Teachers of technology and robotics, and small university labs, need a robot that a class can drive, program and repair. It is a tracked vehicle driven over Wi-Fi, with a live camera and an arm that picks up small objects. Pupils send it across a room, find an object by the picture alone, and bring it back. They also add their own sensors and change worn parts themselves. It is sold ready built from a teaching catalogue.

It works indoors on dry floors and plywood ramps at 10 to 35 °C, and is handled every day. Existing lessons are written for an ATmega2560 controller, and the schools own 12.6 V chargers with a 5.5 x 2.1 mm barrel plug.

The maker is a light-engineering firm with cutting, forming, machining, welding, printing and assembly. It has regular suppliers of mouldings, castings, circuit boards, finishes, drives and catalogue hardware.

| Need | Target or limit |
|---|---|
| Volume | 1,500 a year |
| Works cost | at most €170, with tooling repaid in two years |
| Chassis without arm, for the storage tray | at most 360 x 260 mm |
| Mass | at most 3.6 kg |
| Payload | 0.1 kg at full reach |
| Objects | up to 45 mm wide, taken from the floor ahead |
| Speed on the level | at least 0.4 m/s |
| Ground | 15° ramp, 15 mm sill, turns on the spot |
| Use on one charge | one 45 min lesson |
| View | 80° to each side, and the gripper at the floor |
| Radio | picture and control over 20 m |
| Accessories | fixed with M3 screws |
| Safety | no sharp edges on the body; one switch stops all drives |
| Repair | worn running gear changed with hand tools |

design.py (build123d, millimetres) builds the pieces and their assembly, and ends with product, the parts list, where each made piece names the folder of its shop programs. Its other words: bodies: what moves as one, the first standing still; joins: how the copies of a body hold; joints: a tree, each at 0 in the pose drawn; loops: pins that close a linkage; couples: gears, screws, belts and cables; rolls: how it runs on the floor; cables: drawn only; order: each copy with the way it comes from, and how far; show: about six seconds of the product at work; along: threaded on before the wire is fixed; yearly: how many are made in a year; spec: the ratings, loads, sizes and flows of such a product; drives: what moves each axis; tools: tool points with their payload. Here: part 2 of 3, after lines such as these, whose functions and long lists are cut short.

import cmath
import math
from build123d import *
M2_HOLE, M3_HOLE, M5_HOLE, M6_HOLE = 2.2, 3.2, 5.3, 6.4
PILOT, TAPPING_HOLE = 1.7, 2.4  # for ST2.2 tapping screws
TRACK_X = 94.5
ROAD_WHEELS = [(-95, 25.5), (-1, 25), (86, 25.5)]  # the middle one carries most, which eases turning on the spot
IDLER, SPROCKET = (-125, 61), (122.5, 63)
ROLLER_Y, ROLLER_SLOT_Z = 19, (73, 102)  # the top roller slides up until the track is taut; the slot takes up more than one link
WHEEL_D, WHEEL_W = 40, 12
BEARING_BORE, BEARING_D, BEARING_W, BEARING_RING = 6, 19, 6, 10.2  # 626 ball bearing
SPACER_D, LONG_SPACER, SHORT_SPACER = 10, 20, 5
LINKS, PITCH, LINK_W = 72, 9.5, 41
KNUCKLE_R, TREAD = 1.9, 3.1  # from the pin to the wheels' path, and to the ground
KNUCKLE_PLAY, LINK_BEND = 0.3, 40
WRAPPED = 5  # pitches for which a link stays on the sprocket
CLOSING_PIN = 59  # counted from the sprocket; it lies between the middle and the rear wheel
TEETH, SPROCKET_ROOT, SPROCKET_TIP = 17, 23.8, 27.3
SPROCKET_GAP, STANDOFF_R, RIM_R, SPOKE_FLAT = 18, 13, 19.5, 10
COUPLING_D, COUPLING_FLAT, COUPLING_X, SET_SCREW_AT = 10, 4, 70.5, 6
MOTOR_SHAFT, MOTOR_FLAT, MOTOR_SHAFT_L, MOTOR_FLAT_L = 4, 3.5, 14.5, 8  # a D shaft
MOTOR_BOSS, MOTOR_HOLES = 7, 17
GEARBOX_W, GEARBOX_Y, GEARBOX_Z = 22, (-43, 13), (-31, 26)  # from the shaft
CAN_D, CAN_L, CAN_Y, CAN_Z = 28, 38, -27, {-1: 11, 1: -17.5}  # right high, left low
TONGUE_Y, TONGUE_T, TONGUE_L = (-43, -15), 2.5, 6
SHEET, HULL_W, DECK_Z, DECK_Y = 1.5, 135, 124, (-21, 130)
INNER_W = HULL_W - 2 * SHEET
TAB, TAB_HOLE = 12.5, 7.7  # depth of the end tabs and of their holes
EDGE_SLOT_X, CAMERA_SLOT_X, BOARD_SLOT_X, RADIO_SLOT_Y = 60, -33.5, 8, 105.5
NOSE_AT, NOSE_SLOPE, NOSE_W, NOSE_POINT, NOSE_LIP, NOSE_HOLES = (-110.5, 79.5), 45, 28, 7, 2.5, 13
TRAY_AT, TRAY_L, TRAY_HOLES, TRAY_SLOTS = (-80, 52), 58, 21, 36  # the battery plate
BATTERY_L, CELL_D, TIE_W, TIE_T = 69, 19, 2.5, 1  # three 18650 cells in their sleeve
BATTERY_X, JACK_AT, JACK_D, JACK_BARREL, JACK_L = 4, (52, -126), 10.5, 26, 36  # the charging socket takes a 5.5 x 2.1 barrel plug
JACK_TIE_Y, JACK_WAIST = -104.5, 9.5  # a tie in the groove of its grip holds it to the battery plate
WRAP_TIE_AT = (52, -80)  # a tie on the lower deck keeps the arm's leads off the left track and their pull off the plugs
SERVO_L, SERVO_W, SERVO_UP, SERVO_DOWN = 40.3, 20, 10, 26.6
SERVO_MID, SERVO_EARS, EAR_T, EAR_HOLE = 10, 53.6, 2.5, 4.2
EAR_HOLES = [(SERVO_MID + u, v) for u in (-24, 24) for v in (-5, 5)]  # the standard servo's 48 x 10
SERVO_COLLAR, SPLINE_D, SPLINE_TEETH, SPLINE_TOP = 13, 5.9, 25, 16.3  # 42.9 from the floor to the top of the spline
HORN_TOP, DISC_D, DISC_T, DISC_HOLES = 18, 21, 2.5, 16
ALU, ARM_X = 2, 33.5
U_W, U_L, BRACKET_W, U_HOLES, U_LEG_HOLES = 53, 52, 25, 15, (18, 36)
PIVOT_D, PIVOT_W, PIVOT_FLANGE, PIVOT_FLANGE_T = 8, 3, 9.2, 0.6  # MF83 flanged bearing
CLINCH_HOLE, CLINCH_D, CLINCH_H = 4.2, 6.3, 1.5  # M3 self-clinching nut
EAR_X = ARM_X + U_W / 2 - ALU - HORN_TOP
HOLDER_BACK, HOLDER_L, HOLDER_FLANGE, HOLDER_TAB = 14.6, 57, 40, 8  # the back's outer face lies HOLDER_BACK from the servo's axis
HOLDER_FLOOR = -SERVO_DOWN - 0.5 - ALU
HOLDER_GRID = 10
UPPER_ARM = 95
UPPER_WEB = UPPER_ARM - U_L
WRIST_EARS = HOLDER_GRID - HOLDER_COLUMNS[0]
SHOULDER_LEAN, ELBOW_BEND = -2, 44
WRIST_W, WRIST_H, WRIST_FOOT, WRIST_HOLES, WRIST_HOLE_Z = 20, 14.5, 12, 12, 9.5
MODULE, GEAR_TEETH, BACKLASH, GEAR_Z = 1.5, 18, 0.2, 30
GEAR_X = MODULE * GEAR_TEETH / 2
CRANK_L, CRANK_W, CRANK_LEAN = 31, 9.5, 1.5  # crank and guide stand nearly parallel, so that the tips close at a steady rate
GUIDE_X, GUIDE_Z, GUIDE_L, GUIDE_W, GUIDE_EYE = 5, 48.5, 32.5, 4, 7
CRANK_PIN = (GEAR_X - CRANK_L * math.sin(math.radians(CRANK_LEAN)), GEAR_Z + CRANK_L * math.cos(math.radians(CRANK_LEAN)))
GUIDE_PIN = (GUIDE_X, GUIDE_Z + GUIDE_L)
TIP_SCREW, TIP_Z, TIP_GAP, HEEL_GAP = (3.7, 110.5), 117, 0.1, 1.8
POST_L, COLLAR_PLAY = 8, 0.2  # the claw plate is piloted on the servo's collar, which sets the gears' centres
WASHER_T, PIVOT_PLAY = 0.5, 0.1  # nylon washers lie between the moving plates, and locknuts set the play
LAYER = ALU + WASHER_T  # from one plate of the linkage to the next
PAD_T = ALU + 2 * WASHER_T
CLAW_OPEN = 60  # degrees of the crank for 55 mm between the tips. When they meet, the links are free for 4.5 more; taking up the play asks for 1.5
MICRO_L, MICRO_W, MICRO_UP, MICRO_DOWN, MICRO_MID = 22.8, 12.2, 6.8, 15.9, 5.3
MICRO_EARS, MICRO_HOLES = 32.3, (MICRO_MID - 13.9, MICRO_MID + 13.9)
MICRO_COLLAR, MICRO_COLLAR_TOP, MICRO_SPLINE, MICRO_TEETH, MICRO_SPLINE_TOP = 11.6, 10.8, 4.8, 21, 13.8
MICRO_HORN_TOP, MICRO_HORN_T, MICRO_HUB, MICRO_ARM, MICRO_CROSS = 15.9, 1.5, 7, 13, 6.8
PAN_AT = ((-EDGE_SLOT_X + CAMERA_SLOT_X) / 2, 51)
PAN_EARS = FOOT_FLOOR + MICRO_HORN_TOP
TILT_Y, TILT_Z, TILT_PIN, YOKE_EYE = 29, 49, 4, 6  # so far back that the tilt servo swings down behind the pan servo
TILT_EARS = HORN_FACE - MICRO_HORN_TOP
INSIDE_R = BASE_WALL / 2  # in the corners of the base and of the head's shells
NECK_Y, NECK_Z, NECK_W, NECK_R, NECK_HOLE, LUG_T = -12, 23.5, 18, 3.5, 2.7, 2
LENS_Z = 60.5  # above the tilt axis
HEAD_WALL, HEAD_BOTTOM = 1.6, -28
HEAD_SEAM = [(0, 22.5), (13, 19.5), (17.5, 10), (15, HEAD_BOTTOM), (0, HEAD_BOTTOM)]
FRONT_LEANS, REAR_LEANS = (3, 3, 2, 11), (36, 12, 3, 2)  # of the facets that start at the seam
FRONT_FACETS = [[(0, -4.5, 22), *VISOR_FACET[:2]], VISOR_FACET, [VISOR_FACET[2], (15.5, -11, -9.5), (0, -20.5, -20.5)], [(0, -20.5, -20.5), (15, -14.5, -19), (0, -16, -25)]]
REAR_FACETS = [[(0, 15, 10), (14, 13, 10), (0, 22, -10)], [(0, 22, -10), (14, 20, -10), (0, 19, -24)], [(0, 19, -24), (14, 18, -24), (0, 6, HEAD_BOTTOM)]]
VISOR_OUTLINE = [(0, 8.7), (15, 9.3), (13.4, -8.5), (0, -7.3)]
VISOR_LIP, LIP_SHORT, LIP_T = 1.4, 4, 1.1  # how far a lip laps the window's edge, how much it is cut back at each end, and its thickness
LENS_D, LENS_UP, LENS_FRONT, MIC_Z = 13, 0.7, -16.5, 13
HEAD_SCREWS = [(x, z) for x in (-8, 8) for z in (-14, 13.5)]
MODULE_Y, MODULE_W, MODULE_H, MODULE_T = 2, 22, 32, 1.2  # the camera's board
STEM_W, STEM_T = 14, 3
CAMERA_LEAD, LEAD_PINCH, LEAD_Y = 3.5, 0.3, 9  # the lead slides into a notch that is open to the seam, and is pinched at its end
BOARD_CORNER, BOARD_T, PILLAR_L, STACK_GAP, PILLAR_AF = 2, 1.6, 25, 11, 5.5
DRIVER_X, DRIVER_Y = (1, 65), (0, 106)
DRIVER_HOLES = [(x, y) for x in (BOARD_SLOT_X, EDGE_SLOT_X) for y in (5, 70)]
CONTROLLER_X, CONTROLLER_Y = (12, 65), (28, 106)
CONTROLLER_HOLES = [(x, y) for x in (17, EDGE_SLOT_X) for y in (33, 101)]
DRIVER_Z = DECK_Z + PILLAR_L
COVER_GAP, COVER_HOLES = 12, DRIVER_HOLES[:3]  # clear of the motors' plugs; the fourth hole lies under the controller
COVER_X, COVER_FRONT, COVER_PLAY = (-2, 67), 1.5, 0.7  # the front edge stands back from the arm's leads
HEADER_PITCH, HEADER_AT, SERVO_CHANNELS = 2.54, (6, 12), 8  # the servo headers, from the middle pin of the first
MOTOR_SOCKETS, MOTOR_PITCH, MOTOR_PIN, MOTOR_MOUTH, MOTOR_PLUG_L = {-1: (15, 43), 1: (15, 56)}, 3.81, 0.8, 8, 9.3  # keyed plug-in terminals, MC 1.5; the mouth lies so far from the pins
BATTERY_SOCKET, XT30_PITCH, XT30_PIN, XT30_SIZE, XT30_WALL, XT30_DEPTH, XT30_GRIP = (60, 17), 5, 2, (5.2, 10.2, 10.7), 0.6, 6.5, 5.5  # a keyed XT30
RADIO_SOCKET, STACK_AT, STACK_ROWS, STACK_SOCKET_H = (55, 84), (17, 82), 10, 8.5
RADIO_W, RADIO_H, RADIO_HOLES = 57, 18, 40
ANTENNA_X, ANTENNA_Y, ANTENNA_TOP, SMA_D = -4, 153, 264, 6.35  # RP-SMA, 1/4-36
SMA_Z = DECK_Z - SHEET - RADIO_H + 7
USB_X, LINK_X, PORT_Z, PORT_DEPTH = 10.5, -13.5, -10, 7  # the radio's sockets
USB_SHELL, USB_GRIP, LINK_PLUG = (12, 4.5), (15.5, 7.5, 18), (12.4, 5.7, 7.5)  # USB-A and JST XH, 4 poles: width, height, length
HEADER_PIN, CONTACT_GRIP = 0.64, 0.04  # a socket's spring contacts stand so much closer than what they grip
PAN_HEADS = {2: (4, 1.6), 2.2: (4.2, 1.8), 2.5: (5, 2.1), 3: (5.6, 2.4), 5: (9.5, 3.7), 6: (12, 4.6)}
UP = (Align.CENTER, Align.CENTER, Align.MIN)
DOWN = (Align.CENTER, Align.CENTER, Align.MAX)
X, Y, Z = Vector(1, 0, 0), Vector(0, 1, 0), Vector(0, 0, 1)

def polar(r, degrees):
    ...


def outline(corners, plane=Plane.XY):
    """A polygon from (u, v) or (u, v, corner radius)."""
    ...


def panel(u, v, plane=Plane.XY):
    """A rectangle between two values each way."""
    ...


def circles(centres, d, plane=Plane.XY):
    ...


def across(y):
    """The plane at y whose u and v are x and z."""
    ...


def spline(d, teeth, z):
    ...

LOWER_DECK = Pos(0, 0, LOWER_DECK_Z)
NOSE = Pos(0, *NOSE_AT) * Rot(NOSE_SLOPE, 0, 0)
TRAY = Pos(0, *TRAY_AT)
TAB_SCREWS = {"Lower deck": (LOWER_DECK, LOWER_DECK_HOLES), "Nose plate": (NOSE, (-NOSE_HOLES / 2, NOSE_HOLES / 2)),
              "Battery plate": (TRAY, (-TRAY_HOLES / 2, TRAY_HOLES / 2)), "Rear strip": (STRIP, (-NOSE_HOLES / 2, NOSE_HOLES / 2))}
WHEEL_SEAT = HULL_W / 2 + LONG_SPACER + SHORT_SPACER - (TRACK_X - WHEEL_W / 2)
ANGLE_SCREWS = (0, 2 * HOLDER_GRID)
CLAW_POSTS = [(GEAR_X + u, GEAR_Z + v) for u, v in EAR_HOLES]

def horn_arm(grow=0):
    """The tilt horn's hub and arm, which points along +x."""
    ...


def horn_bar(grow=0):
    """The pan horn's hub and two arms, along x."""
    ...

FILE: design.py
def faceted(side, inset=0, from_seam=True, past=0):
    """The front (side -1) or rear (side 1) of the head, with every facet moved in by inset. It runs on past the seam by so much."""
    facets = []
    for (a, b), lean in zip(zip(HEAD_SEAM, HEAD_SEAM[1:]), (REAR_LEANS if side > 0 else FRONT_LEANS) if from_seam else ()):
        out, along = polar(1, lean)
        facets.append((Vector(a[0], 0, a[1]), Vector(a[1] - b[1], 0, b[0] - a[0]).normalized() * out + Y * side * along))
    for a, b, c in REAR_FACETS if side > 0 else FRONT_FACETS:
        normal = (Vector(b) - Vector(a)).cross(Vector(c) - Vector(a)).normalized()
        facets.append((Vector(a), normal * math.copysign(1, normal.Y * side)))
    with BuildPart() as head:
        with Locations((0, side * (20 - past) if from_seam else 0, 0)):
            Box(120, 40 if from_seam else 120, 120)
        for point, normal in facets:
            for way in (1, -1) if abs(normal.X) > 1e-6 else (1,):
                turned = Vector(way * normal.X, normal.Y, normal.Z)
                split(bisect_by=Plane(Vector(way * point.X, point.Y, point.Z) - turned * inset, z_dir=turned), keep=Keep.BOTTOM)
    return head.part


def head_room(side):
    """The inside of a shell, with its corners rounded."""
    with BuildPart() as room:
        add(faceted(side, HEAD_WALL + INSIDE_R, past=2 * INSIDE_R))
        offset(amount=INSIDE_R, kind=Kind.ARC)
        split(bisect_by=Plane((0, 0, 0), z_dir=side * Y))
    return room.part


def visor_window(grow=0, inward=0):
    (_, top), (x1, z1), (x2, z2), (_, bottom) = VISOR_OUTLINE
    half = [(x1 + grow - inward, z1 + grow), (x2 + grow - inward, z2 - grow)]
    return outline([(0, top + grow), *half, (0, bottom - grow), *[(-x, z) for x, z in half[::-1]]], Plane.XZ)


def stem_slot():
    return panel((-STEM_W / 2 - 0.1, STEM_W / 2 + 0.1), (HEAD_BOTTOM - 1, HEAD_BOTTOM + 4), Plane.XZ)


def lead_notch():
    """In the rear shell's floor, behind the neck; it narrows from the seam to its end."""
    half, end = (CAMERA_LEAD - LEAD_PINCH) / 2, LEAD_Y + CAMERA_LEAD / 2
    with BuildPart() as notch:
        extrude(outline([(-half - 0.6, 0), (half + 0.6, 0), (half, end, 1.5), (-half, end, 1.5)], Plane.XY.offset(HEAD_BOTTOM - 1)), 5)
    return notch.part


def make_front_shell():
    with BuildPart() as bosses:
        extrude(circles(HEAD_SCREWS, 4.4, across(MODULE_Y)), 20, taper=-0.7)
        for x, z in HEAD_SCREWS:
            extrude(circles([(x, z)], PILOT, across(MODULE_Y)), 5.2 if z > 0 else 14.5, taper=0 if z > 0 else 0.6, mode=Mode.SUBTRACT)
        add(faceted(-1, HEAD_WALL / 2, from_seam=False), mode=Mode.INTERSECT)
    with BuildPart() as lip_seats:  # flat up to the crease, for the visor's lips
        add(faceted(-1, HEAD_WALL))
        extrude(visor_window(VISOR_LIP + 0.2, LIP_SHORT), 30, mode=Mode.INTERSECT)
    with BuildPart() as shell:
        add(faceted(-1))
        add(head_room(-1), mode=Mode.SUBTRACT)
        add(lip_seats.part, mode=Mode.SUBTRACT)
        add(bosses.part)
        extrude(visor_window(), 30, mode=Mode.SUBTRACT)
        extrude(circles([(0, MIC_Z)], 2.5, Plane.XZ), 30, mode=Mode.SUBTRACT)
        extrude(stem_slot(), STEM_T / 2, mode=Mode.SUBTRACT)
    return shell.part


WELL_FLOOR = MODULE_Y + MODULE_T + 2.2  # where the head's screws bear


def screw_wells():
    with BuildPart() as bores:
        extrude(circles(HEAD_SCREWS, 4.6, across(WELL_FLOOR)), -24, taper=-0.7)
    return bores.part


def make_rear_shell():
    with BuildPart() as wells:
        extrude(circles(HEAD_SCREWS, 7.2, across(MODULE_Y + MODULE_T)), -24, taper=-0.7)
        add(faceted(1, HEAD_WALL / 2), mode=Mode.INTERSECT)
    with BuildPart() as shell:
        add(faceted(1))
        add(head_room(1), mode=Mode.SUBTRACT)
        add(wells.part)
        add(screw_wells(), mode=Mode.SUBTRACT)
        extrude(circles(HEAD_SCREWS, TAPPING_HOLE, Plane.XZ), -WELL_FLOOR, mode=Mode.SUBTRACT)
        add(lead_notch(), mode=Mode.SUBTRACT)
        extrude(stem_slot(), -STEM_T / 2, mode=Mode.SUBTRACT)
    return shell.part


def make_visor():
    """A pane flush with the front shell; lips above and below are glued behind the window's edges."""
    with BuildPart() as lips:
        add(faceted(-1, HEAD_WALL))
        add(faceted(-1, HEAD_WALL + LIP_T, from_seam=False), mode=Mode.SUBTRACT)
        extrude(visor_window(VISOR_LIP, LIP_SHORT), 30, mode=Mode.INTERSECT)
        extrude(visor_window(-VISOR_LIP, -LIP_SHORT), 30, mode=Mode.SUBTRACT)
    with BuildPart() as visor:
        add(faceted(-1))
        add(faceted(-1, HEAD_WALL, from_seam=False), mode=Mode.SUBTRACT)
        extrude(visor_window(-0.1), 30, mode=Mode.INTERSECT)
        add(lips.part)
        extrude(circles([(0, LENS_UP)], LENS_D + 0.4, Plane.XZ), 30, mode=Mode.SUBTRACT)
    return visor.part



XT30_POLES = [(0, -XT30_PITCH / 2), (0, XT30_PITCH / 2)]


def bare_board(x, y, holes):
    with BuildPart() as board:
        with BuildSketch() as face:
            add(panel(x, y))
            fillet(face.vertices(), BOARD_CORNER)
            add(circles(holes, M3_HOLE), mode=Mode.SUBTRACT)
        extrude(amount=BOARD_T)
    return board.part


def make_driver_board():
    with BuildPart() as board:
        add(bare_board(DRIVER_X, DRIVER_Y, DRIVER_HOLES + CONTROLLER_HOLES))
        with Locations(BATTERY_SOCKET), Locations(*XT30_POLES):
            Hole(0.9)
    return board.part


def make_controller_board():
    return bare_board(CONTROLLER_X, CONTROLLER_Y, CONTROLLER_HOLES)


def make_board_cover():
    """Roofs the driver board where the controller board doesn't. The gaps round the plugs are too narrow for an M3 screw."""
    (left, right), side, rear = COVER_X, CONTROLLER_X[0] - 0.5, CONTROLLER_Y[0] - 0.5
    rim = HEADER_AT[0] - 1.5 * HEADER_PITCH - COVER_PLAY
    low, high = HEADER_AT[1] - HEADER_PITCH / 2 - COVER_PLAY, HEADER_AT[1] + (SERVO_CHANNELS - 0.5) * HEADER_PITCH + COVER_PLAY
    with BuildPart() as cover:
        with BuildSketch():
            add(outline([(left, COVER_FRONT, 2), (right, COVER_FRONT, 2), (right, rear, 2), (side, rear), (side, low, 1), (rim, low, 1), (rim, high, 1), (side, high),
                         (side, DRIVER_Y[1], 2), (DRIVER_X[0], DRIVER_Y[1], 2), (DRIVER_X[0], 39, 1), (left, 36, 1)]))
            add(circles(COVER_HOLES, M3_HOLE), mode=Mode.SUBTRACT)
            with Locations(BATTERY_SOCKET):
                RectangleRounded(XT30_SIZE[0] + 2 * COVER_PLAY, XT30_SIZE[1] + 2 * COVER_PLAY, 1, mode=Mode.SUBTRACT)
        extrude(amount=BOARD_T)
    return cover.part


# Bought parts

def make_pan_screw(d, length, tapping=False):
    head, high = PAN_HEADS[d]
    point = [(0.2, -length), (d / 2, 0.8 * d - length)] if tapping else [(0.38 * d, -length), (d / 2, 0.12 * d - length)]
    with BuildPart() as screw:
        revolve(outline([(0, -length), *point, (d / 2, 0), (head / 2, 0), (head / 2, high, 0.55 * high), (0, high)], Plane.XZ), Axis.Z)
        with Locations((0, 0, high)):
            for turn in (0, 90):
                Box(0.55 * head, 0.14 * head, 0.55 * high, rotation=(0, 0, turn), align=DOWN, mode=Mode.SUBTRACT)
    return screw.part


def make_button_screw(length):
    with BuildPart() as screw:
        revolve(outline([(0, -length), (1.15, -length), (1.5, 0.35 - length), (1.5, 0), (2.85, 0), (2.85, 0.3), (1.4, 1.65), (0, 1.65)], Plane.XZ), Axis.Z)
        with BuildSketch(Plane.XY.offset(1.65)):
            RegularPolygon(1, 6, major_radius=False)
        extrude(amount=-1.1, mode=Mode.SUBTRACT)
    return screw.part


def make_set_screw():
    with BuildPart() as screw:
        Cylinder(1.5, 4, align=DOWN)
        chamfer(screw.edges().sort_by(Axis.Z)[0], 0.35)
        with BuildSketch():
            RegularPolygon(0.75, 6, major_radius=False)
        extrude(amount=-1.5, mode=Mode.SUBTRACT)
    return screw.part


def make_hexagon(d, flats, hexagon, high):
    """A nut, a locknut with its collar, or a standoff."""
    with BuildPart() as nut:
        with BuildSketch():
            RegularPolygon(flats / 2, 6, major_radius=False)
        extrude(amount=hexagon)
        if high > hexagon:
            Cylinder(0.47 * flats, high, align=UP)
            fillet(nut.edges().sort_by(Axis.Z)[-1], 0.08 * flats)
        Cylinder(d / 2, high, align=UP, mode=Mode.SUBTRACT)
    return nut.part


def make_ring(bore, d, high):
    """A spacer, a washer, or a bearing's inner ring."""
    with BuildPart() as ring:
        Cylinder(d / 2, high, align=UP)
        Cylinder(bore / 2, high, align=UP, mode=Mode.SUBTRACT)
    return ring.part


def make_outer_ring(bore, d, wide, land, flange=None):
    """A bearing's outer ring with its shields, which lie 0.3 below its faces."""
    r, top = d / 2, [(flange[0] / 2, wide), (flange[0] / 2, wide - flange[1]), (d / 2, wide - flange[1])] if flange else [(d / 2, wide)]
    with BuildPart() as ring:
        revolve(outline([(bore / 2, 0.3), (r - land, 0.3), (r - land, 0), (r, 0), *top[::-1], (r - land, wide), (r - land, wide - 0.3), (bore / 2, wide - 0.3)], Plane.XZ), Axis.Z)
    return ring.part


def make_clinch_nut():
    with BuildPart() as nut:
        Cylinder(CLINCH_D / 2, CLINCH_H, align=UP)
        Cylinder(CLINCH_HOLE / 2, 0.9, align=DOWN)
        Hole(1.5)
    return nut.part


def make_gearmotor(way):
    """For the side at way * x. The shaft leaves the face x = 0; the tongue passes through a slot in the hull."""
    with BuildPart() as motor:
        (y0, y1), (z0, z1) = GEARBOX_Y, GEARBOX_Z
        extrude(outline([(y0, z0, 1), (-10, z0, 3), (y1, -12, 6), (y1, 14, 6), (-8, z1, 6), (y0, z1, 8)], Plane.YZ), GEARBOX_W, dir=-way * X)
        extrude(panel(TONGUE_Y, (z0, z0 + TONGUE_T), Plane.YZ), way * TONGUE_L)
        extrude(circles([(0, 0)], MOTOR_BOSS, Plane.YZ), way * 2.5)
        can = [(CAN_Y, CAN_Z[way])]
        extrude(circles(can, CAN_D, Plane.YZ.offset(-way * 1)), -way * (GEARBOX_W + CAN_L - 1))
        fillet(motor.edges().sort_by(Axis.X)[0 if way > 0 else -1], 1.5)
        end = Plane.YZ.offset(-way * (GEARBOX_W + CAN_L))
        extrude(circles(can, 10, end), -way * 1.5)
        for z in (-10, 10):  # terminals
            extrude(panel((CAN_Y - 1.5, CAN_Y + 1.5), (CAN_Z[way] + z - 0.3, CAN_Z[way] + z + 0.3), end), -way * 3.5)
        extrude(circles([(0, 0)], MOTOR_SHAFT + 0.06, Plane.YZ), 6, both=True, mode=Mode.SUBTRACT)
        extrude(circles([(0, -MOTOR_HOLES / 2), (0, MOTOR_HOLES / 2)], 3, Plane.YZ), -way * 6, mode=Mode.SUBTRACT)
    return motor.part


def make_motor_shaft():
    with BuildPart() as shaft:
        with Locations((0, 0, MOTOR_SHAFT_L)):
            Cylinder(MOTOR_SHAFT / 2, MOTOR_SHAFT_L + 5.9, align=DOWN)
        extrude(panel((MOTOR_FLAT - MOTOR_SHAFT / 2, MOTOR_SHAFT), (-MOTOR_SHAFT, MOTOR_SHAFT), Plane.XY.offset(MOTOR_SHAFT_L)), -MOTOR_FLAT_L, mode=Mode.SUBTRACT)
    return shaft.part


def make_servo_case():
    near, far = SERVO_MID - SERVO_L / 2, SERVO_MID + SERVO_L / 2
    with BuildPart() as case:
        extrude(outline([(near, 1.2 - SERVO_DOWN), (far, 1.2 - SERVO_DOWN), (far, 6), (far - 2, 6.5), (far - 5, SERVO_UP), (near + 1.5, SERVO_UP), (near, 8)], Plane.XZ), SERVO_W / 2, both=True)
        with BuildSketch(Plane.XY.offset(-SERVO_DOWN)):
            with Locations((SERVO_MID, 0)):
                RectangleRounded(SERVO_L, SERVO_W, 1.2)
        extrude(amount=SERVO_DOWN + SERVO_UP, mode=Mode.INTERSECT)
        with BuildSketch(Plane.XY.offset(-SERVO_DOWN)):  # floor, and the heads of the four case screws
            with Locations((SERVO_MID, 0)):
                RectangleRounded(SERVO_L - 9, SERVO_W - 1, 2)
                RectangleRounded(SERVO_L - 1, SERVO_W - 9, 2)
                with GridLocations(SERVO_L - 4.4, SERVO_W - 4.4, 2, 2):
                    Circle(1.6)
        extrude(amount=1.2)
        for z in (-3, 3.8 - SERVO_DOWN):  # seams between lid, middle and floor
            with BuildSketch(Plane.XY.offset(z)):
                with Locations((SERVO_MID, 0)):
                    Rectangle(SERVO_L + 1, SERVO_W + 1)
                    RectangleRounded(SERVO_L - 0.6, SERVO_W - 0.6, 1, mode=Mode.SUBTRACT)
            extrude(amount=0.35, mode=Mode.SUBTRACT)
        with BuildSketch():
            with Locations((SERVO_MID, 0)):
                RectangleRounded(SERVO_EARS + 1, SERVO_W - 1.5, 1.5)
            add(circles(EAR_HOLES, EAR_HOLE), mode=Mode.SUBTRACT)
        extrude(amount=EAR_T)
        extrude(outline([(near - 5, EAR_T), (far + 5, EAR_T), (far, EAR_T + 1.6), (near, EAR_T + 1.6)], Plane.XZ), 0.7, both=True)
        extrude(circles([(0, 0)], SERVO_COLLAR, Plane.XY.offset(SERVO_UP)), 2)
        extrude(circles([(9.5, 0)], 10, Plane.XY.offset(SERVO_UP)), 1)
        extrude(circles([(0, 0)], SPLINE_D + 0.1, Plane.XY.offset(SERVO_UP + 2)), -4, mode=Mode.SUBTRACT)
        extrude(panel((-3, 3), (4.5 - SERVO_DOWN, 7.5 - SERVO_DOWN), Plane.YZ.offset(near)), -2.5)  # the lead's grommet
    return case.part


def make_output(d, teeth, collar, top, screw):
    """A servo's output shaft with its spline and the horn screw's thread."""
    with BuildPart() as output:
        extrude(circles([(0, 0)], d, Plane.XY.offset(collar)), -3.9)
        extrude(spline(d, teeth, collar), top - collar)
        extrude(circles([(0, 0)], screw, Plane.XY.offset(top)), -6, mode=Mode.SUBTRACT)
    return output.part


HORN_SEAT = SPLINE_TOP + 1  # the centre screw's head stands 1 above the horn's face


def make_disc_horn():
    with BuildPart() as horn:
        with BuildSketch(Plane.XY.offset(HORN_TOP)):
            Circle(DISC_D / 2)
            with PolarLocations(DISC_HOLES / 2, 4):
                Circle(1, mode=Mode.SUBTRACT)  # M2
        extrude(amount=-DISC_T)
        extrude(circles([(0, 0)], 9, Plane.XY.offset(HORN_TOP)), SERVO_UP + 2.5 - HORN_TOP)
        extrude(spline(SPLINE_D, SPLINE_TEETH, SPLINE_TOP), -4, mode=Mode.SUBTRACT)
        extrude(circles([(0, 0)], 6.2, Plane.XY.offset(HORN_SEAT)), 3, mode=Mode.SUBTRACT)
        Hole(M3_HOLE / 2, 2 * HORN_TOP)
    return horn.part


def make_micro_case():
    with BuildPart() as case:
        with BuildSketch(Plane.XY.offset(-MICRO_DOWN)):
            with Locations((MICRO_MID, 0)):
                RectangleRounded(MICRO_L, MICRO_W, 0.6)
        extrude(amount=MICRO_DOWN + MICRO_UP)
        with BuildSketch(Plane.XY.offset(-MICRO_DOWN)):  # the heads of the four case screws, sunk in the floor
            with Locations((MICRO_MID, 0)), GridLocations(MICRO_L - 3.6, MICRO_W - 3.6, 2, 2):
                Circle(1.3)
                Circle(1, mode=Mode.SUBTRACT)
        extrude(amount=0.8, mode=Mode.SUBTRACT)
        with BuildSketch(Plane.XY.offset(4.5 - MICRO_DOWN)):  # the floor's seam
            with Locations((MICRO_MID, 0)):
                Rectangle(MICRO_L + 1, MICRO_W + 1)
                RectangleRounded(MICRO_L - 0.5, MICRO_W - 0.5, 0.5, mode=Mode.SUBTRACT)
        extrude(amount=0.3, mode=Mode.SUBTRACT)
        with BuildSketch():
            with Locations((MICRO_MID, 0)):
                RectangleRounded(MICRO_EARS, MICRO_W, 1)
            add(circles([(u, 0) for u in MICRO_HOLES], TAPPING_HOLE), mode=Mode.SUBTRACT)
        extrude(amount=EAR_T)
        with BuildSketch(Plane.XY.offset(MICRO_UP)):
            Circle(MICRO_COLLAR / 2)
            add(circles([(6, 0)], 5.6))
        extrude(amount=MICRO_COLLAR_TOP - MICRO_UP)
        extrude(circles([(0, 0)], MICRO_SPLINE + 0.1, Plane.XY.offset(MICRO_COLLAR_TOP)), -4, mode=Mode.SUBTRACT)
    return case.part


def make_micro_horn(double):
    face = Plane.XY.offset(MICRO_HORN_TOP)
    with BuildPart() as horn:
        with BuildSketch(face):
            add(horn_bar() if double else horn_arm())
            add(circles([(u, 0) for u in ((-MICRO_CROSS, MICRO_CROSS) if double else (6, 9.5, MICRO_ARM))], 1.1), mode=Mode.SUBTRACT)
        extrude(amount=-MICRO_HORN_T)
        extrude(circles([(0, 0)], MICRO_HUB, face), MICRO_COLLAR_TOP + 0.5 - MICRO_HORN_TOP)
        extrude(spline(MICRO_SPLINE, MICRO_TEETH, MICRO_SPLINE_TOP), -3, mode=Mode.SUBTRACT)
        Hole(M2_HOLE / 2, 2 * MICRO_HORN_TOP)
    return horn.part


def make_battery():
    with BuildPart() as pack:
        with BuildSketch(Plane.YZ):
            with Locations((0, CELL_D / 2)):
                SlotOverall(3 * CELL_D - 1, CELL_D)
        extrude(amount=BATTERY_L / 2, both=True)
        fillet(pack.faces().filter_by(Axis.X).edges(), 1.5)
    return pack.part


def make_battery_tie():
    """Drawn tight round the pack and, through two slots, under the battery plate."""
    half, low, high = BATTERY_L / 2, -SHEET, CELL_D
    with BuildPart() as tie:
        with BuildSketch(Plane.XZ):
            add(outline([(-half - TIE_T, low - TIE_T, 1), (half + TIE_T, low - TIE_T, 1), (half + TIE_T, high + TIE_T, 2.5), (-half - TIE_T, high + TIE_T, 2.5)]))
            add(outline([(-half, low), (half, low), (half, high, 1.5), (-half, high, 1.5)]), mode=Mode.SUBTRACT)
        extrude(amount=TIE_W / 2, both=True)
        with Locations((20, 0, low - 0.2)):
            Box(5, 4.7, 3.6, align=DOWN)
    return tie.part


def make_round_tie(d, high):
    """Drawn tight over something of diameter d, whose middle is high above a plate, and through two slots under that plate."""
    r, low = d / 2, -SHEET
    with BuildPart() as tie:
        with BuildSketch(Plane.XZ):
            add(outline([(-r - TIE_T, low - TIE_T, 1), (r + TIE_T, low - TIE_T, 1), (r + TIE_T, high), (-r - TIE_T, high)]))
            with Locations((0, high)):
                Circle(r + TIE_T)
                Circle(r, mode=Mode.SUBTRACT)
            add(panel((-r, r), (low, high)), mode=Mode.SUBTRACT)
        extrude(amount=TIE_W / 2, both=True)
        with Locations((0, 0, low - 0.2)):
            Box(5, 4.7, 3.6, align=DOWN)
    return tie.part


def make_charging_socket():
    """An in-line socket for a 5.5 x 2.1 barrel plug; its mouth is at z = 0."""
    r, waist, groove = JACK_D / 2, JACK_WAIST / 2, [JACK_AT[1] - JACK_TIE_Y + way * (TIE_W / 2 + 0.1) for way in (1, -1)]
    mouth = [(0, -1.5), (1, -1.5), (1, -9), (2.85, -9), (2.85, -0.5), (4, -0.5), (4, 0), (r, 0, 0.8)]
    grip = [(r, groove[0]), (waist, groove[0]), (waist, groove[1]), (r, groove[1]), (r, -JACK_BARREL), (2.8, -JACK_L), (0, -JACK_L)]
    with BuildPart() as socket:
        revolve(outline(mouth + grip, Plane.XZ), Axis.Z)
    return socket.part


def make_radio():
    """Hangs from z = 0, with its rear face at y = 0."""
    with BuildPart() as radio:
        with Locations((0, -RADIO_W / 2, 0)):
            Box(RADIO_W, RADIO_W, RADIO_H, align=DOWN)
        fillet(radio.edges().filter_by(Axis.Z), 4)
        extrude(circles([(0, SMA_Z - DECK_Z + SHEET)], SMA_D, Plane.XZ), -8)
        extrude(circles([(x, RADIO_SLOT_Y - DECK_Y[1]) for x in (-RADIO_HOLES / 2, RADIO_HOLES / 2)], 3), -6, mode=Mode.SUBTRACT)
        with BuildSketch(across(-RADIO_W)):
            with Locations((USB_X, PORT_Z)):
                Rectangle(USB_SHELL[0], USB_SHELL[1] - CONTACT_GRIP)  # for the camera
            with Locations((LINK_X, PORT_Z)):
                Rectangle(LINK_PLUG[0], LINK_PLUG[1] - CONTACT_GRIP)  # supply and serial line
        extrude(amount=-PORT_DEPTH, mode=Mode.SUBTRACT)
    return radio.part


def make_usb_plug():
    """Its shell goes in from z = 0 down."""
    with BuildPart() as plug:
        Box(*USB_GRIP, align=UP)
        fillet(plug.edges().filter_by(Axis.Z), 2)
        Box(*USB_SHELL, PORT_DEPTH, align=DOWN)
    return plug.part


def make_link_plug():
    with BuildPart() as plug:
        Box(*LINK_PLUG[:2], PORT_DEPTH, align=DOWN)
        Box(LINK_PLUG[0] + 1, LINK_PLUG[1], LINK_PLUG[2] - PORT_DEPTH + 1, align=UP)
    return plug.part


def make_antenna():
    """Its origin is the knuckle; the nut points to -y."""
    top, nut = ANTENNA_TOP - SMA_Z, DECK_Y[1] + 2 - ANTENNA_Y
    with BuildPart() as antenna:
        revolve(outline([(0, 0), (6.2, 0), (6.2, 14), (6, top - 82, 90), (2.8, top - 46, 90), (2.3, top, 2), (0, top)], Plane.XZ), Axis.Z)
        with Locations((0, 0, top - 7)), Locations((0, 0, -2.5), (0, 0, 0), (0, 0, 2.5)):  # rings at the tip
            Torus(2.55, 0.45, mode=Mode.SUBTRACT)
        Sphere(6.6)
        extrude(circles([(0, 0)], 10, Plane.XZ), -nut)
        extrude(circles([(0, 0)], SMA_D, across(nut)), -6, mode=Mode.SUBTRACT)
    return antenna.part


def make_camera_module():
    half, top, low = MODULE_W / 2, MODULE_H / 2, -MODULE_H / 2 - 1
    with BuildPart() as module:
        with BuildSketch(across(MODULE_Y)):
            add(outline([(-half, low), (half, low), (half, top - 1.5), (half - 1.5, top), (1.5 - half, top), (-half, top - 1.5)]))
            add(circles(HEAD_SCREWS, TAPPING_HOLE), mode=Mode.SUBTRACT)
        extrude(amount=-MODULE_T)
        extrude(panel((-7, 7), (LENS_UP - 7, LENS_UP + 7), across(MODULE_Y)), 6)  # holder for an M12 lens
        extrude(circles([(-9, LENS_UP), (9, LENS_UP)], 3, across(MODULE_Y)), 5)  # blue lamps
        extrude(panel((-4, 4), (-9, -4), across(MODULE_Y + MODULE_T)), -4)  # socket of the USB lead
        with BuildSketch(Plane.XY.offset(LENS_UP)):
            with BuildLine():
                Polyline((0, 0), (LENS_D / 2, 0), (LENS_D / 2, LENS_FRONT), (5.3, LENS_FRONT), (4.6, LENS_FRONT + 1.2), (3, LENS_FRONT + 1.6))
                ThreePointArc((3, LENS_FRONT + 1.6), (1.6, LENS_FRONT + 0.9), (0, LENS_FRONT + 0.6))
                Line((0, LENS_FRONT + 0.6), (0, 0))
            make_face()
        revolve(axis=Axis((0, 0, LENS_UP), Y))
    return module.part


def make_servo_header():
    with BuildPart() as header:
        Box(3 * HEADER_PITCH, SERVO_CHANNELS * HEADER_PITCH, 2.5, align=UP)
        with GridLocations(HEADER_PITCH, HEADER_PITCH, 3, SERVO_CHANNELS):
            Box(HEADER_PIN, HEADER_PIN, 8.5, align=UP)
    return header.part


def make_servo_plug():
    with BuildPart() as plug:
        Box(3 * HEADER_PITCH, HEADER_PITCH - 0.14, 14, align=UP)
        with GridLocations(HEADER_PITCH, 0, 3, 1):
            Box(HEADER_PIN - CONTACT_GRIP, HEADER_PIN, 7, align=UP, mode=Mode.SUBTRACT)
            with Locations((0, 0.3 - HEADER_PITCH / 2, 4)):
                Box(1.4, 0.6, 3, align=UP, mode=Mode.SUBTRACT)  # windows of the contacts' latches
    return plug.part


def xt30_section(inset, z):
    """Two cut corners at the minus pole, toward +y, key it."""
    x, y = XT30_SIZE[0] / 2 - inset, XT30_SIZE[1] / 2 - inset
    return outline([(-x, -y), (x, -y), (x, y - 1.2), (x - 1.2, y), (1.2 - x, y), (-x, y - 1.2)], Plane.XY.offset(z))


def make_battery_socket():
    with BuildPart() as socket:
        extrude(xt30_section(0, 0), XT30_SIZE[2])
        extrude(xt30_section(XT30_WALL, XT30_SIZE[2]), -XT30_DEPTH, mode=Mode.SUBTRACT)
        extrude(circles(XT30_POLES, XT30_PIN, Plane.XY.offset(XT30_SIZE[2] - XT30_DEPTH)), XT30_DEPTH - 1)
    return socket.part


def make_battery_plug():
    """Its nose goes in from z = 0 down, and shrouds the live contacts."""
    with BuildPart() as plug:
        extrude(xt30_section(0, 0), XT30_GRIP)
        extrude(xt30_section(XT30_WALL - CONTACT_GRIP / 2, 0), 0.2 - XT30_DEPTH)
        extrude(circles(XT30_POLES, XT30_PIN), -XT30_DEPTH, mode=Mode.SUBTRACT)
    return plug.part


MOTOR_POLES = [(-MOTOR_PITCH / 2, 3.6), (MOTOR_PITCH / 2, 3.6)]  # y and z


def motor_key(grow):
    """The nose of a motor's plug, bevelled below so that it goes in one way only."""
    y, low, high = MOTOR_PITCH - 0.1 + grow, 1 - grow, 6.3 + grow
    return outline([(1.2 - y, low), (y - 1.2, low), (y, low + 1.2), (y, high), (-y, high), (-y, low + 1.2)], Plane.YZ)


def make_motor_socket():
    """Its mouth is at x = 0 and faces -x."""
    with BuildPart() as socket:
        Box(9.2, 9, 7.25, align=(Align.MIN, Align.CENTER, Align.MIN))
        extrude(motor_key(0.1), 7, mode=Mode.SUBTRACT)
        with BuildSketch(Plane.YZ.offset(7)), Locations(*MOTOR_POLES):
            Rectangle(MOTOR_PIN, MOTOR_PIN)
        extrude(amount=-5.5)
    return socket.part


def make_motor_plug():
    with BuildPart() as plug:
        extrude(outline([(0, 0.3), (0, 11.1), (-6, 11.1), (-MOTOR_PLUG_L, 7.5), (-MOTOR_PLUG_L, 0.3)], Plane.XZ), MOTOR_PITCH + 0.4, both=True)
        extrude(motor_key(0), 6.8)
        with BuildSketch(Plane.YZ), Locations(*MOTOR_POLES):
            Rectangle(MOTOR_PIN - CONTACT_GRIP, MOTOR_PIN)
        extrude(amount=7, mode=Mode.SUBTRACT)
        extrude(circles(MOTOR_POLES, 2.6, Plane.YZ.offset(-MOTOR_PLUG_L)), 1, mode=Mode.SUBTRACT)  # for the wires
        extrude(circles([(-3.5, y) for y, _ in MOTOR_POLES], 2.8, Plane.XY.offset(11.1)), -2, mode=Mode.SUBTRACT)  # over their screws
    return plug.part


def make_main_switch():
    """A right-angled toggle switch; its lever points to +y."""
    with BuildPart() as switch:
        Box(12.7, 8, 9, align=(Align.CENTER, Align.MAX, Align.MIN))
        extrude(circles([(0, 4.5)], 5, Plane.XZ), -4)
        extrude(circles([(0, 4.5)], 2.5, Plane.XZ), -12)
    return switch.part


def make_stacking_socket():
    with BuildPart() as socket:
        Box(2 * HEADER_PITCH, STACK_ROWS * HEADER_PITCH, STACK_SOCKET_H, align=UP)
        with Locations((0, 0, STACK_SOCKET_H)), GridLocations(HEADER_PITCH, HEADER_PITCH, 2, STACK_ROWS):
            Box(HEADER_PIN - CONTACT_GRIP, HEADER_PIN, 7, align=DOWN, mode=Mode.SUBTRACT)
    return socket.part

def make_stacking_header():
    """Hangs from z = 0."""
    with BuildPart() as header:
        Box(2 * HEADER_PITCH, STACK_ROWS * HEADER_PITCH, STACK_GAP - STACK_SOCKET_H, align=DOWN)
        with GridLocations(HEADER_PITCH, HEADER_PITCH, 2, STACK_ROWS):
            Box(HEADER_PIN, HEADER_PIN, 8.5, align=DOWN)
    return header.part


# Where each copy lies, which body carries it, and the steps that put it there.
# Screws that end in tapped metal or in a plain nut go in with thread locker.

PLACES, BODIES, JOINS, JOINTS, COUPLES, DRIVES, LOOPS = {}, {"chassis": []}, [], [], [], [], []
WORLD = Location()


def copy(piece, place, body="chassis"):
    PLACES.setdefault(piece, []).append(place)
    name = f"{piece}-{len(PLACES[piece])}"
    BODIES.setdefault(body, []).append(name)
    return name


def spot(frame, x=0, y=0, z=0):
    return [round(v, 4) for v in (frame * Pos(x, y, z)).position]


def heading(frame, way):
    return [round(b - a, 5) for a, b in zip(frame.position, (frame * Pos(way)).position)]


def seat(frame, point, way, x_dir=None):
    """A place at point whose z runs along way, both as seen in frame."""
    return frame * Location(Plane(point, x_dir or (Y if abs(way.X) > 0.5 else X), way))


def put(names, frame=None, way=Z, travel=40):
    names = names if isinstance(names, list) else [names]
    return {"put": names, "from": heading(frame, way), "travel": travel} if frame else {"put": names}


def group(name, steps, frame, way, travel):
    return [{"group": name, "steps": steps}, put("@" + name, frame, way, travel)]


def screws(screw, frame, points, way, body="chassis", nut=None, grip=0, x_dir=None):
    """Screws whose heads bear at points and look along way, with their nuts grip further on."""
    length = float(screw.rpartition("x")[2])
    steps = [put([copy(screw, seat(frame, p, way), body) for p in points], frame, way, length + 1)]
    if nut:
        steps.append(put([copy(nut, seat(frame, Vector(p) - way * grip, -way, x_dir), body) for p in points], frame, -way, length - grip + 1))
    return steps


def hinge(name, on, moves, frame, way=Z, span=None, **more):
    JOINTS.append({"name": name, "type": "hinge", "on": on, "moves": moves, "at": spot(frame), "axis": heading(frame, way), **({"range": span} if span else {}), **more})


def servo(size, name, frame, output_frame, case_body, output_body):
    """The case and the output of the servo that drives a joint."""
    pair = [copy(f"{size} case", frame, case_body), copy(f"{size} output", output_frame, output_body)]
    stall, speed = {"Shoulder servo": (2.2, 350), "Servo": (1.0, 350), "Micro servo": (0.15, 500)}[size]
    DRIVES.append({"joint": name, "by": pair, "rated": round(stall / 3, 2), "peak": stall, "speed": speed})  # rated: what it bears for hours
    return pair


def disc_horn(frame, body):
    return [put(copy("Disc horn", frame, body), frame, Z, 6), *screws("Button screw M3x6", frame, [(0, 0, HORN_SEAT)], Z, body)]


TOOTH_ANGLE = 360 / TEETH
FIRST_PIN = -2.5 * TOOTH_ANGLE  # where the track's first link lies on the sprocket


def track_pins(roller_z, turn):
    """The pins round the loop as y + iz, with the sprocket turned so far, and how far the last link misses the first pin."""
    wrap, first = math.hypot(WHEEL_D / 2 + KNUCKLE_R, PITCH / 2), math.radians(FIRST_PIN + turn)
    wheels = [(complex(*SPROCKET), PITCH / 2 / math.sin(math.pi / TEETH))] + [(complex(*at), wrap) for at in ((ROLLER_Y, roller_z), IDLER, ROAD_WHEELS[0], ROAD_WHEELS[2])]
    leaves = [cmath.phase(b - a) - math.acos((ra - rb) / abs(b - a)) for (a, ra), (b, rb) in zip(wheels, wheels[1:] + wheels[:1])]
    arcs = zip(wheels + wheels[:1], [first, *leaves], [*leaves, first + 1])
    path = [centre + cmath.rect(r, start + (end - start) % math.tau * k / 90) for (centre, r), start, end in arcs for k in range(91)]
    pins, here = path[:1], path[0]
    for ahead in path[1:]:
        while abs(ahead - pins[-1]) >= PITCH and len(pins) <= LINKS:
            way = (ahead - here) / abs(ahead - here)
            off = (here - pins[-1]) / way
            here += way * (math.sqrt(PITCH**2 - off.imag**2) - off.real)
            pins.append(here)
        here = ahead
    return pins[:LINKS], ((pins[-1] - pins[0]) / cmath.rect(1, first)).imag if len(pins) > LINKS else PITCH


def taut_roller(turn):
    low, high = ROLLER_SLOT_Z
    for _ in range(24):
        low, high = ((low + high) / 2, high) if track_pins((low + high) / 2, turn)[1] > 0 else (low, (low + high) / 2)
    return low


def track(turn):
    """Each link's first pin and its heading."""
    pins = track_pins(taut_roller(turn), turn)[0]
    return [(a, math.degrees(cmath.phase(b - a))) for a, b in zip(pins, pins[1:] + pins[:1])]


def track_bends(turn):
    headings = [angle for _, angle in track(turn)]
    return [(b - a + 180) % 360 - 180 for a, b in zip(headings, headings[1:])]


ROLLER_Z = min(taut_roller(TOOTH_ANGLE * k / 8) for k in range(8))
FREE_WHEELS = {"front wheel": ROAD_WHEELS[0], "middle wheel": ROAD_WHEELS[1], "rear wheel": ROAD_WHEELS[2], "idler": IDLER, "top roller": (ROLLER_Y, ROLLER_Z)}
SIDES = {-1: "right", 1: "left"}

# The arm's frames: z runs along each link, and y toward its back
ARM_BASE = NOSE * Pos(ARM_X, 0, 0)
SHOULDER = Pos(spot(ARM_BASE, z=U_L)) * Rot(SHOULDER_LEAN, 0, 0)
ELBOW = SHOULDER * Pos(0, 0, UPPER_ARM) * Rot(ELBOW_BEND, 0, 0)
WRIST_SERVO = seat(ELBOW, (0, 2 * HOLDER_BACK, WRIST_EARS), Z, -X)
CLAW = ELBOW * Pos(0, 2 * HOLDER_BACK, WRIST_EARS + HORN_TOP)
CRANK_BACK = -ALU / 2 - 2 * LAYER - WASHER_T
CLAW_SERVO = seat(CLAW, (GEAR_X, CRANK_BACK + HORN_TOP, GEAR_Z), -Y, X)
SHOULDER_SERVO, ELBOW_SERVO = (seat(frame, (EAR_X - ARM_X, 0, 0), X, Z) for frame in (SHOULDER, ELBOW))
PIVOT_PLACE = seat(WORLD, (PIVOT_W - PIVOT_FLANGE_T - U_W / 2, 0, U_L), -X)  # in a U-bracket
FOOT = Pos(*PAN_AT, DECK_Z)
PAN_SERVO = seat(FOOT, (0, 0, PAN_EARS), -Z, -Y)
TILT = FOOT * Pos(0, TILT_Y, TILT_Z)
TILT_SERVO = seat(TILT, (TILT_EARS, 0, 0), X, -Y)
HEAD = TILT * Pos(0, NECK_Y, LENS_Z)
BATTERY = TRAY * Pos(BATTERY_X, 0, 0)
JACK = seat(WORLD, (*JACK_AT, TRAY_AT[1] + JACK_D / 2), -Y)
RADIO = Pos(ANTENNA_X, DECK_Y[1], DECK_Z - SHEET)
BATTERY_PLUG = Pos(*BATTERY_SOCKET, DRIVER_Z + BOARD_T + XT30_SIZE[2])
MOTOR_PLUGS = {way: Pos(x - MOTOR_MOUTH, y, DRIVER_Z + BOARD_T) for way, (x, y) in MOTOR_SOCKETS.items()}
EXTENDED = (1, 2, 3)  # the channels of elbow, wrist and claw, whose own leads of 300 don't reach the board
HEADERS = [Pos(HEADER_AT[0], HEADER_AT[1] + k * HEADER_PITCH, DRIVER_Z + BOARD_T) for k in range(SERVO_CHANNELS)]


def fit_hull():
    steps = [put(copy("Hull", WORLD)), put(copy("Radio", RADIO), WORLD, Y, 70)]
    steps += screws("Screw M3x6", RADIO, [(x, RADIO_SLOT_Y - DECK_Y[1], SHEET) for x in (-RADIO_HOLES / 2, RADIO_HOLES / 2)], Z)
    steps += [put([copy("Pillar", Pos(x, y, DECK_Z)) for x, y in DRIVER_HOLES], WORLD, Z, 10)]
    return steps + screws("Screw M3x8", WORLD, [(x, y, DECK_Z - SHEET) for x, y in DRIVER_HOLES], -Z)


def fit_radio_plugs():
    plugs = [copy(piece, seat(RADIO, (x, -RADIO_W, PORT_Z), -Y)) for piece, x in (("USB plug", USB_X), ("Link plug", LINK_X))]
    JOINS.extend([plug, "Radio-1", "press"] for plug in plugs)  # held by the sockets' springs, and pulled by hand
    return put(plugs, WORLD, -Y, 30)


def fit_cross_plate(piece, way, travel, on_it=None):
    frame, holes = TAB_SCREWS[piece]
    name = copy(piece, frame)
    steps = group(piece.lower(), [put(name), *on_it(name)], frame, way, travel) if on_it else [put(name, frame, way, travel)]
    for side in SIDES:
        steps += screws("Screw M3x8", frame, [(side * HULL_W / 2, y, -TAB_HOLE) for y in holes], side * X, nut="Locknut M3", grip=2 * SHEET)
    return steps


def fit_battery(plate):
    pack, socket = copy("Battery", BATTERY), copy("Charging socket", JACK)
    ties = [copy("Battery tie", BATTERY * Pos(0, y, 0)) for y in (-TRAY_SLOTS / 2, TRAY_SLOTS / 2)]
    socket_tie = copy("Socket tie", Pos(JACK_AT[0], JACK_TIE_Y, TRAY_AT[1]))
    JOINS.extend([[tie, held, "tie"] for tie in ties for held in (pack, plate)] + [[socket_tie, held, "tie"] for held in (socket, plate)])
    return [put(pack, WORLD, Z, 10), put(socket, WORLD, Z, 10), {"put": [*ties, socket_tie], "in_place": "tied"}]


def fit_wrap_tie():
    tie = copy("Wrap tie", LOWER_DECK * Pos(*WRAP_TIE_AT))
    JOINS.append([tie, "Lower deck-1", "tie"])
    return {"put": [tie], "in_place": "tied"}


def fit_pivot_bearing(bracket, frame, fork, rider):
    """Pressed into the bare U-bracket, whose leg lies on an anvil."""
    place = frame * PIVOT_PLACE
    rings = [copy("Pivot bearing outer", place, fork), copy("Pivot bearing inner", place, rider)]
    JOINS.append([rings[0], bracket, "press"])
    return [put(bracket), put(rings, place, Z, 8)]


def fit_arm_base(plate):
    steps = group("arm base", fit_pivot_bearing(copy("U-bracket", ARM_BASE), ARM_BASE, "chassis", "upper arm"), ARM_BASE, Z, 10)
    return steps + screws("Screw M3x8", ARM_BASE, [(x, 0, ALU) for x in (-U_HOLES / 2, U_HOLES / 2)], Z, nut="Locknut M3", grip=ALU + SHEET)


def sprocket_frame(way):
    """On the sprocket's axis, z outward from the robot's middle, x through the tooth under the first link."""
    return seat(WORLD, (0, *SPROCKET), way * X, Vector(0, *polar(1, FIRST_PIN + TOOTH_ANGLE / 2)))


def fit_motor(way):
    side, axis = SIDES[way], sprocket_frame(way)
    pair = [copy(f"{side.title()} gearmotor", Pos(way * INNER_W / 2, *SPROCKET)), copy(f"{side.title()} motor shaft", axis * Pos(0, 0, INNER_W / 2), f"{side} sprocket")]
    hinge(f"{side} track", "chassis", f"{side} sprocket", axis * Pos(0, 0, TRACK_X), way * Z)
    DRIVES.append({"joint": f"{side} track", "by": pair, "rated": 0.49, "peak": 1.18, "speed": 1200})
    return [{"put": pair, "path": [[-way * (MOTOR_SHAFT_L + 1), 0, 0], [0, 0, -100]]},
            *screws("Screw M3x6", WORLD, [(way * HULL_W / 2, SPROCKET[0], SPROCKET[1] + z) for z in (-MOTOR_HOLES / 2, MOTOR_HOLES / 2)], way * X)]


def fit_sprocket(way):
    body, axis = f"{SIDES[way]} sprocket", sprocket_frame(way)
    inner, outer, posts = TRACK_X - SPROCKET_GAP / 2, TRACK_X + SPROCKET_GAP / 2, [polar(STANDOFF_R, 120 * k) for k in range(3)]
    cage = [put(copy("Inner sprocket", axis * Pos(0, 0, inner - SHEET), body)), put([copy("Standoff", axis * Pos(*p, inner), body) for p in posts], axis, Z, 10),
            *screws("Screw M3x8", axis, [(*p, inner - SHEET) for p in posts], -Z, body), put(copy("Outer sprocket", axis * Pos(0, 0, outer), body), axis, Z, 10),
            *screws("Screw M3x8", axis, [(*p, outer + SHEET) for p in posts], Z, body)]
    return [put(copy("Coupling", axis * Pos(0, 0, COUPLING_X), body), axis, Z, 15),
            *screws("Set screw M3x4", axis, [(MOTOR_FLAT - MOTOR_SHAFT / 2 + 4, 0, COUPLING_X + SET_SCREW_AT)], X, body),
            *group(body, cage, axis, Z, 25), *screws("Screw M5x8", axis, [(0, 0, outer + SHEET)], Z, body)]


def fit_wheel(way, name):
    sliding, name, axis = name == "top roller", f"{SIDES[way]} {name}", seat(WORLD, (way * HULL_W / 2, *FREE_WHEELS[name]), way * X)
    bearing = axis * Pos(0, 0, LONG_SPACER + SHORT_SPACER)
    wheel = copy("Wheel", bearing * Pos(0, 0, -WHEEL_SEAT), name)
    rings = [copy("Wheel bearing outer", bearing, name), copy("Wheel bearing inner", bearing)]
    JOINS.append([wheel, rings[0], "press"])
    hinge(name, "chassis", name, bearing, way * Z)
    axle = [put(wheel), put(rings, axis, Z, 10), *screws("Axle bolt M6x40", bearing, [(0, 0, BEARING_W)], Z),
            put(copy("Short spacer", axis * Pos(0, 0, LONG_SPACER)), axis, -Z, 37), put(copy("Long spacer", axis), axis, -Z, 32)]
    steps = group(name, axle, axis, Z, 15)
    if sliding:  # in at the foot of its slot, then up until the track is taut
        steps[1] = {"put": steps[1]["put"], "path": [[0, 0, round(ROLLER_SLOT_Z[0] - ROLLER_Z, 2)], [way * 50, 0, 0]]}
    return [*steps, put(copy("Locknut M6", seat(axis, (0, 0, -SHEET), -Z)), axis, -Z, 12)]


def fit_track(way):
    """The chain is pinned link by link on the bench, wrapped slack round the wheels, and closed by one pin in its bottom run."""
    pins, links, names = [], [], [f"{SIDES[way]} link {k + 1}" for k in range(LINKS)]
    for k, ((at, angle), bent) in enumerate(zip(track(0), [0, *track_bends(0)])):
        frame = Pos(way * TRACK_X, at.real, at.imag) * Rot(angle, 0, 0)
        link, pin = copy("Track link", frame, names[k]), copy("Track pin", seat(frame, (way * LINK_W / 2, PITCH, 0), way * X), names[k])
        JOINS.append([pin, link, "press"])  # knurled under its head
        links.append(put(link, frame, -Z, 12))
        pins.append(put(pin, WORLD, way * X, LINK_W + 1))
        if k:
            hinge(names[k], names[k - 1], names[k], frame, X, [round(-LINK_BEND - bent), round(LINK_BEND - bent)], limp=True)
        else:
            hinge(names[0], "chassis", names[0], Pos(way * TRACK_X, *SPROCKET), X, [0, WRAPPED * TOOTH_ANGLE], limp=True)
            LOOPS.append({"between": [names[-1], names[0]], "at": spot(frame), "axis": [1, 0, 0]})
    chain, first = f"{SIDES[way]} chain", CLOSING_PIN + 1
    steps = [put(links[first]["put"])] + [step for k in range(first + 1, first + LINKS) for step in (links[k % LINKS], pins[(k - 1) % LINKS])]
    return [{"group": chain, "steps": steps}, {"put": ["@" + chain], "in_place": "wound"}, pins[CLOSING_PIN]]


def fit_holder(frame, body):
    """A servo holder with the clinch nut on which the joint's bearing stands."""
    holder, nut = copy("Servo holder", frame, body), copy("Clinch nut M3", seat(frame, (0, 0, HOLDER_FLOOR), -Z), body)
    JOINS.append([nut, holder, "press"])  # it clinches: the sheet flows into a groove in its shank
    return [put(holder), put(nut, frame, -Z, 5)]


def fit_servo(size, name, frame, output_frame, case_body, output_body, way):
    """A servo in its holder, by one screw in each ear, and its horn; the last step is the horn's centre screw."""
    bolts, nuts = screws("Screw M3x10", frame, [(*EAR_HOLES[k], EAR_T) for k in (1, 3)], Z, case_body, "Locknut M3", EAR_T + ALU, Y)
    nuts = {"put": nuts["put"], "path": [heading(frame, -Z * 6), heading(frame, way * 30)]}
    return [put(servo(size, name, frame, output_frame, case_body, output_body), frame, way, 30), bolts, nuts, *disc_horn(output_frame, output_body)]


def close_joint(frame, fork, rider):
    """The bearing's screw in one leg of a U-bracket, and the horn's screws in the other. The legs give 0.1 under 3 N, which takes up the servo's scatter."""
    horn = [(U_W / 2, y, U_L + z) for y, z in (polar(DISC_HOLES / 2, 90 * k) for k in range(4))]
    return [*screws("Screw M3x6", frame * PIVOT_PLACE, [(0, 0, PIVOT_W)], Z, rider), *screws("Screw M2x5", frame, horn, X, fork)]


def fit_arm():
    fork = SHOULDER * Pos(0, 0, UPPER_WEB)
    horn_frame = lambda bracket: seat(bracket, (EAR_X - ARM_X, 0, U_L), X, Z)
    lean = NOSE_SLOPE - SHOULDER_LEAN
    hinge("shoulder", "chassis", "upper arm", SHOULDER, X, [lean - 90, lean + 90])
    hinge("elbow", "upper arm", "forearm", ELBOW, X, [-4 - ELBOW_BEND, 176 - ELBOW_BEND])
    hinge("wrist", "forearm", "claw", CLAW, Z, [-90, 90])
    top = [*fit_pivot_bearing(copy("U-bracket", fork, "upper arm"), fork, "upper arm", "forearm"), put(copy("Angle bracket", SHOULDER, "upper arm"), SHOULDER, -Z, 10),
           *screws("Screw M3x10", fork, [(*polar(U_HOLES / 2, a), -ALU) for a in (0, 180, 270)], -Z, "upper arm", "Locknut M3", 2 * ALU)]
    upper = [*fit_holder(SHOULDER_SERVO, "upper arm"), *group("upper fork", top, SHOULDER, Y, 40),
             *screws("Button screw M3x10", SHOULDER, [(0, HOLDER_BACK - ALU, z) for z in ANGLE_SCREWS], -Y, "upper arm", "Locknut M3", 2 * ALU)]
    *shoulder, shoulder_screw = fit_servo("Shoulder servo", "shoulder", SHOULDER_SERVO, horn_frame(ARM_BASE), "upper arm", "chassis", Y)
    *elbow, elbow_screw = fit_servo("Servo", "elbow", ELBOW_SERVO, horn_frame(fork), "forearm", "upper arm", Y)
    crossing = [(-i * HOLDER_GRID, HOLDER_BACK - ALU, (j + 1) * HOLDER_GRID) for i in (0, 1) for j in (0, 1)]
    fore = [*fit_holder(ELBOW_SERVO, "forearm"), put(copy("Servo holder", WRIST_SERVO * Pos(2 * SERVO_MID, 0, 0) * Rot(0, 0, 180), "forearm"), ELBOW, Y, 10),
            *screws("Button screw M3x6", ELBOW, crossing, -Y, "forearm", "Nut M3", 2 * ALU),  # thin nuts; a longer screw would meet the wrist's servo
            *elbow, *fit_servo("Servo", "wrist", WRIST_SERVO, WRIST_SERVO, "forearm", "claw", -Y),
            put([copy("Wrist bracket", CLAW * Rot(0, 0, turn), "claw") for turn in (0, 180)], CLAW, Z, 10),
            *screws("Screw M2x5", CLAW, [(0, y, ALU) for y in (-DISC_HOLES / 2, DISC_HOLES / 2)], Z, "claw")]
    return [*group("upper arm", upper + shoulder, SHOULDER, Z, 40), shoulder_screw, *close_joint(ARM_BASE, "chassis", "upper arm"),
            *group("forearm", fore, ELBOW, Z, 50), elbow_screw, *close_joint(fork, "upper arm", "forearm"), *group("claw", build_claw(), CLAW, Z, 20),
            *screws("Screw M3x12", CLAW, [(x, -1.5 * ALU, WRIST_HOLE_Z) for x in (-WRIST_HOLES / 2, WRIST_HOLES / 2)], -Y, "claw", "Locknut M3", 3 * ALU)]


def claw_layer(back, way=1, at=(0, 0), thick=ALU):
    """A flat piece whose rear face lies at y = back; on the right (way -1) it is turned over."""
    return seat(CLAW, (way * at[0], back - thick * (way < 0), at[1]), -way * Y, way * X)


def build_claw():
    plate_back, ear_top = ALU / 2, ALU / 2 + POST_L
    ring = lambda piece, x, z, back, body: put(copy(piece, seat(CLAW, (x, back, z), -Y), body), CLAW, -Y, 10)
    pivot = lambda screw, x, z, front, body: screws(screw, CLAW, [(x, front, z)], -Y, body, "Locknut M3", plate_back - front, Z)
    turned = CLAW_SERVO * Rot(0, 0, CRANK_LEAN)
    steps = [put(servo("Servo", "claw", CLAW_SERVO, turned, "claw", "left crank")), put([copy("Claw post", seat(CLAW, (x, ear_top, z), -Y), "claw") for x, z in CLAW_POSTS], CLAW, -Y, 10),
             *screws("Screw M3x6", CLAW, [(x, ear_top + EAR_T, z) for x, z in CLAW_POSTS], Y, "claw"), put(copy("Claw plate", claw_layer(plate_back), "claw"), CLAW, -Y, 10),
             *screws("Screw M3x6", CLAW, [(x, -ALU / 2, z) for x, z in CLAW_POSTS], -Y, "claw"), *disc_horn(turned, "left crank")]
    guide_back = plate_back - LAYER
    finger_back = guide_back - LAYER
    for way, side in SIDES.items():
        crank, guide, finger = (f"{side} {part}" for part in ("crank", "guide", "finger"))
        pin, top, tip, root = ((way * x, z) for x, z in (CRANK_PIN, GUIDE_PIN, TIP_SCREW, (GUIDE_X, GUIDE_Z)))
        linkage = [put(copy("Finger plate", claw_layer(plate_back, way), finger)), put(copy("Finger pad", claw_layer(-ALU / 2, way, thick=PAD_T), finger), CLAW, -Y, 10),
                   ring("Finger spacer", *pin, -ALU / 2, finger), ring("Washer M3", *top, -ALU / 2, finger),
                   put(copy("Guide link", claw_layer(guide_back, way, (GUIDE_X, GUIDE_Z)), guide), CLAW, -Y, 10), ring("Washer M3", *top, guide_back - ALU, finger),
                   put(copy("Finger plate", claw_layer(finger_back, way), finger), CLAW, -Y, 10),
                   *screws("Screw M3x12", CLAW, [(tip[0], finger_back - ALU, tip[1])], -Y, finger, "Locknut M3", 2 * ALU + PAD_T, Z),
                   *pivot("Screw M3x12", *top, finger_back - ALU, finger)]
        steps.append(ring("Washer M3", *root, -ALU / 2, "claw"))
        if way < 0:
            steps += [ring("Crank spacer", -GEAR_X, GEAR_Z, -ALU / 2, "claw"), ring("Washer M3", -GEAR_X, GEAR_Z, CRANK_BACK + WASHER_T, "claw")]
        steps += [*group(finger, linkage, CLAW, -Y, 20), *pivot("Screw M3x10", *root, guide_back - ALU - PIVOT_PLAY, "claw"), ring("Washer M3", *pin, finger_back - ALU, finger),
                  put(copy("Drive crank" if way > 0 else "Idle crank", claw_layer(CRANK_BACK, way, (GEAR_X, GEAR_Z)), crank), CLAW, -Y, 10),
                  *pivot("Screw M3x14", *pin, CRANK_BACK - ALU - PIVOT_PLAY, finger)]
        if way < 0:
            steps += pivot("Screw M3x14", -GEAR_X, GEAR_Z, CRANK_BACK - ALU - PIVOT_PLAY, "claw")
        else:
            steps += screws("Screw M2x5", turned, [(0, v, HORN_TOP + ALU) for v in (-DISC_HOLES / 2, DISC_HOLES / 2)], Z, crank)
        hinge("claw" if way > 0 else crank, "claw", crank, CLAW * Pos(way * GEAR_X, CRANK_BACK - ALU / 2, GEAR_Z), Y, [0, CLAW_OPEN] if way > 0 else None)
        hinge(finger, crank, finger, CLAW * Pos(pin[0], CRANK_BACK - ALU / 2, pin[1]), Y)
        hinge(guide, "claw", guide, CLAW * Pos(root[0], guide_back - ALU / 2, root[1]), Y)
        LOOPS.append({"between": [guide, finger], "at": spot(CLAW, top[0], guide_back - ALU / 2, top[1]), "axis": heading(CLAW, Y)})
    COUPLES.append({"follows": "right crank", "drive": "claw", "ratio": -1, "between": ["Idle crank-1", "Drive crank-1"]})
    return steps
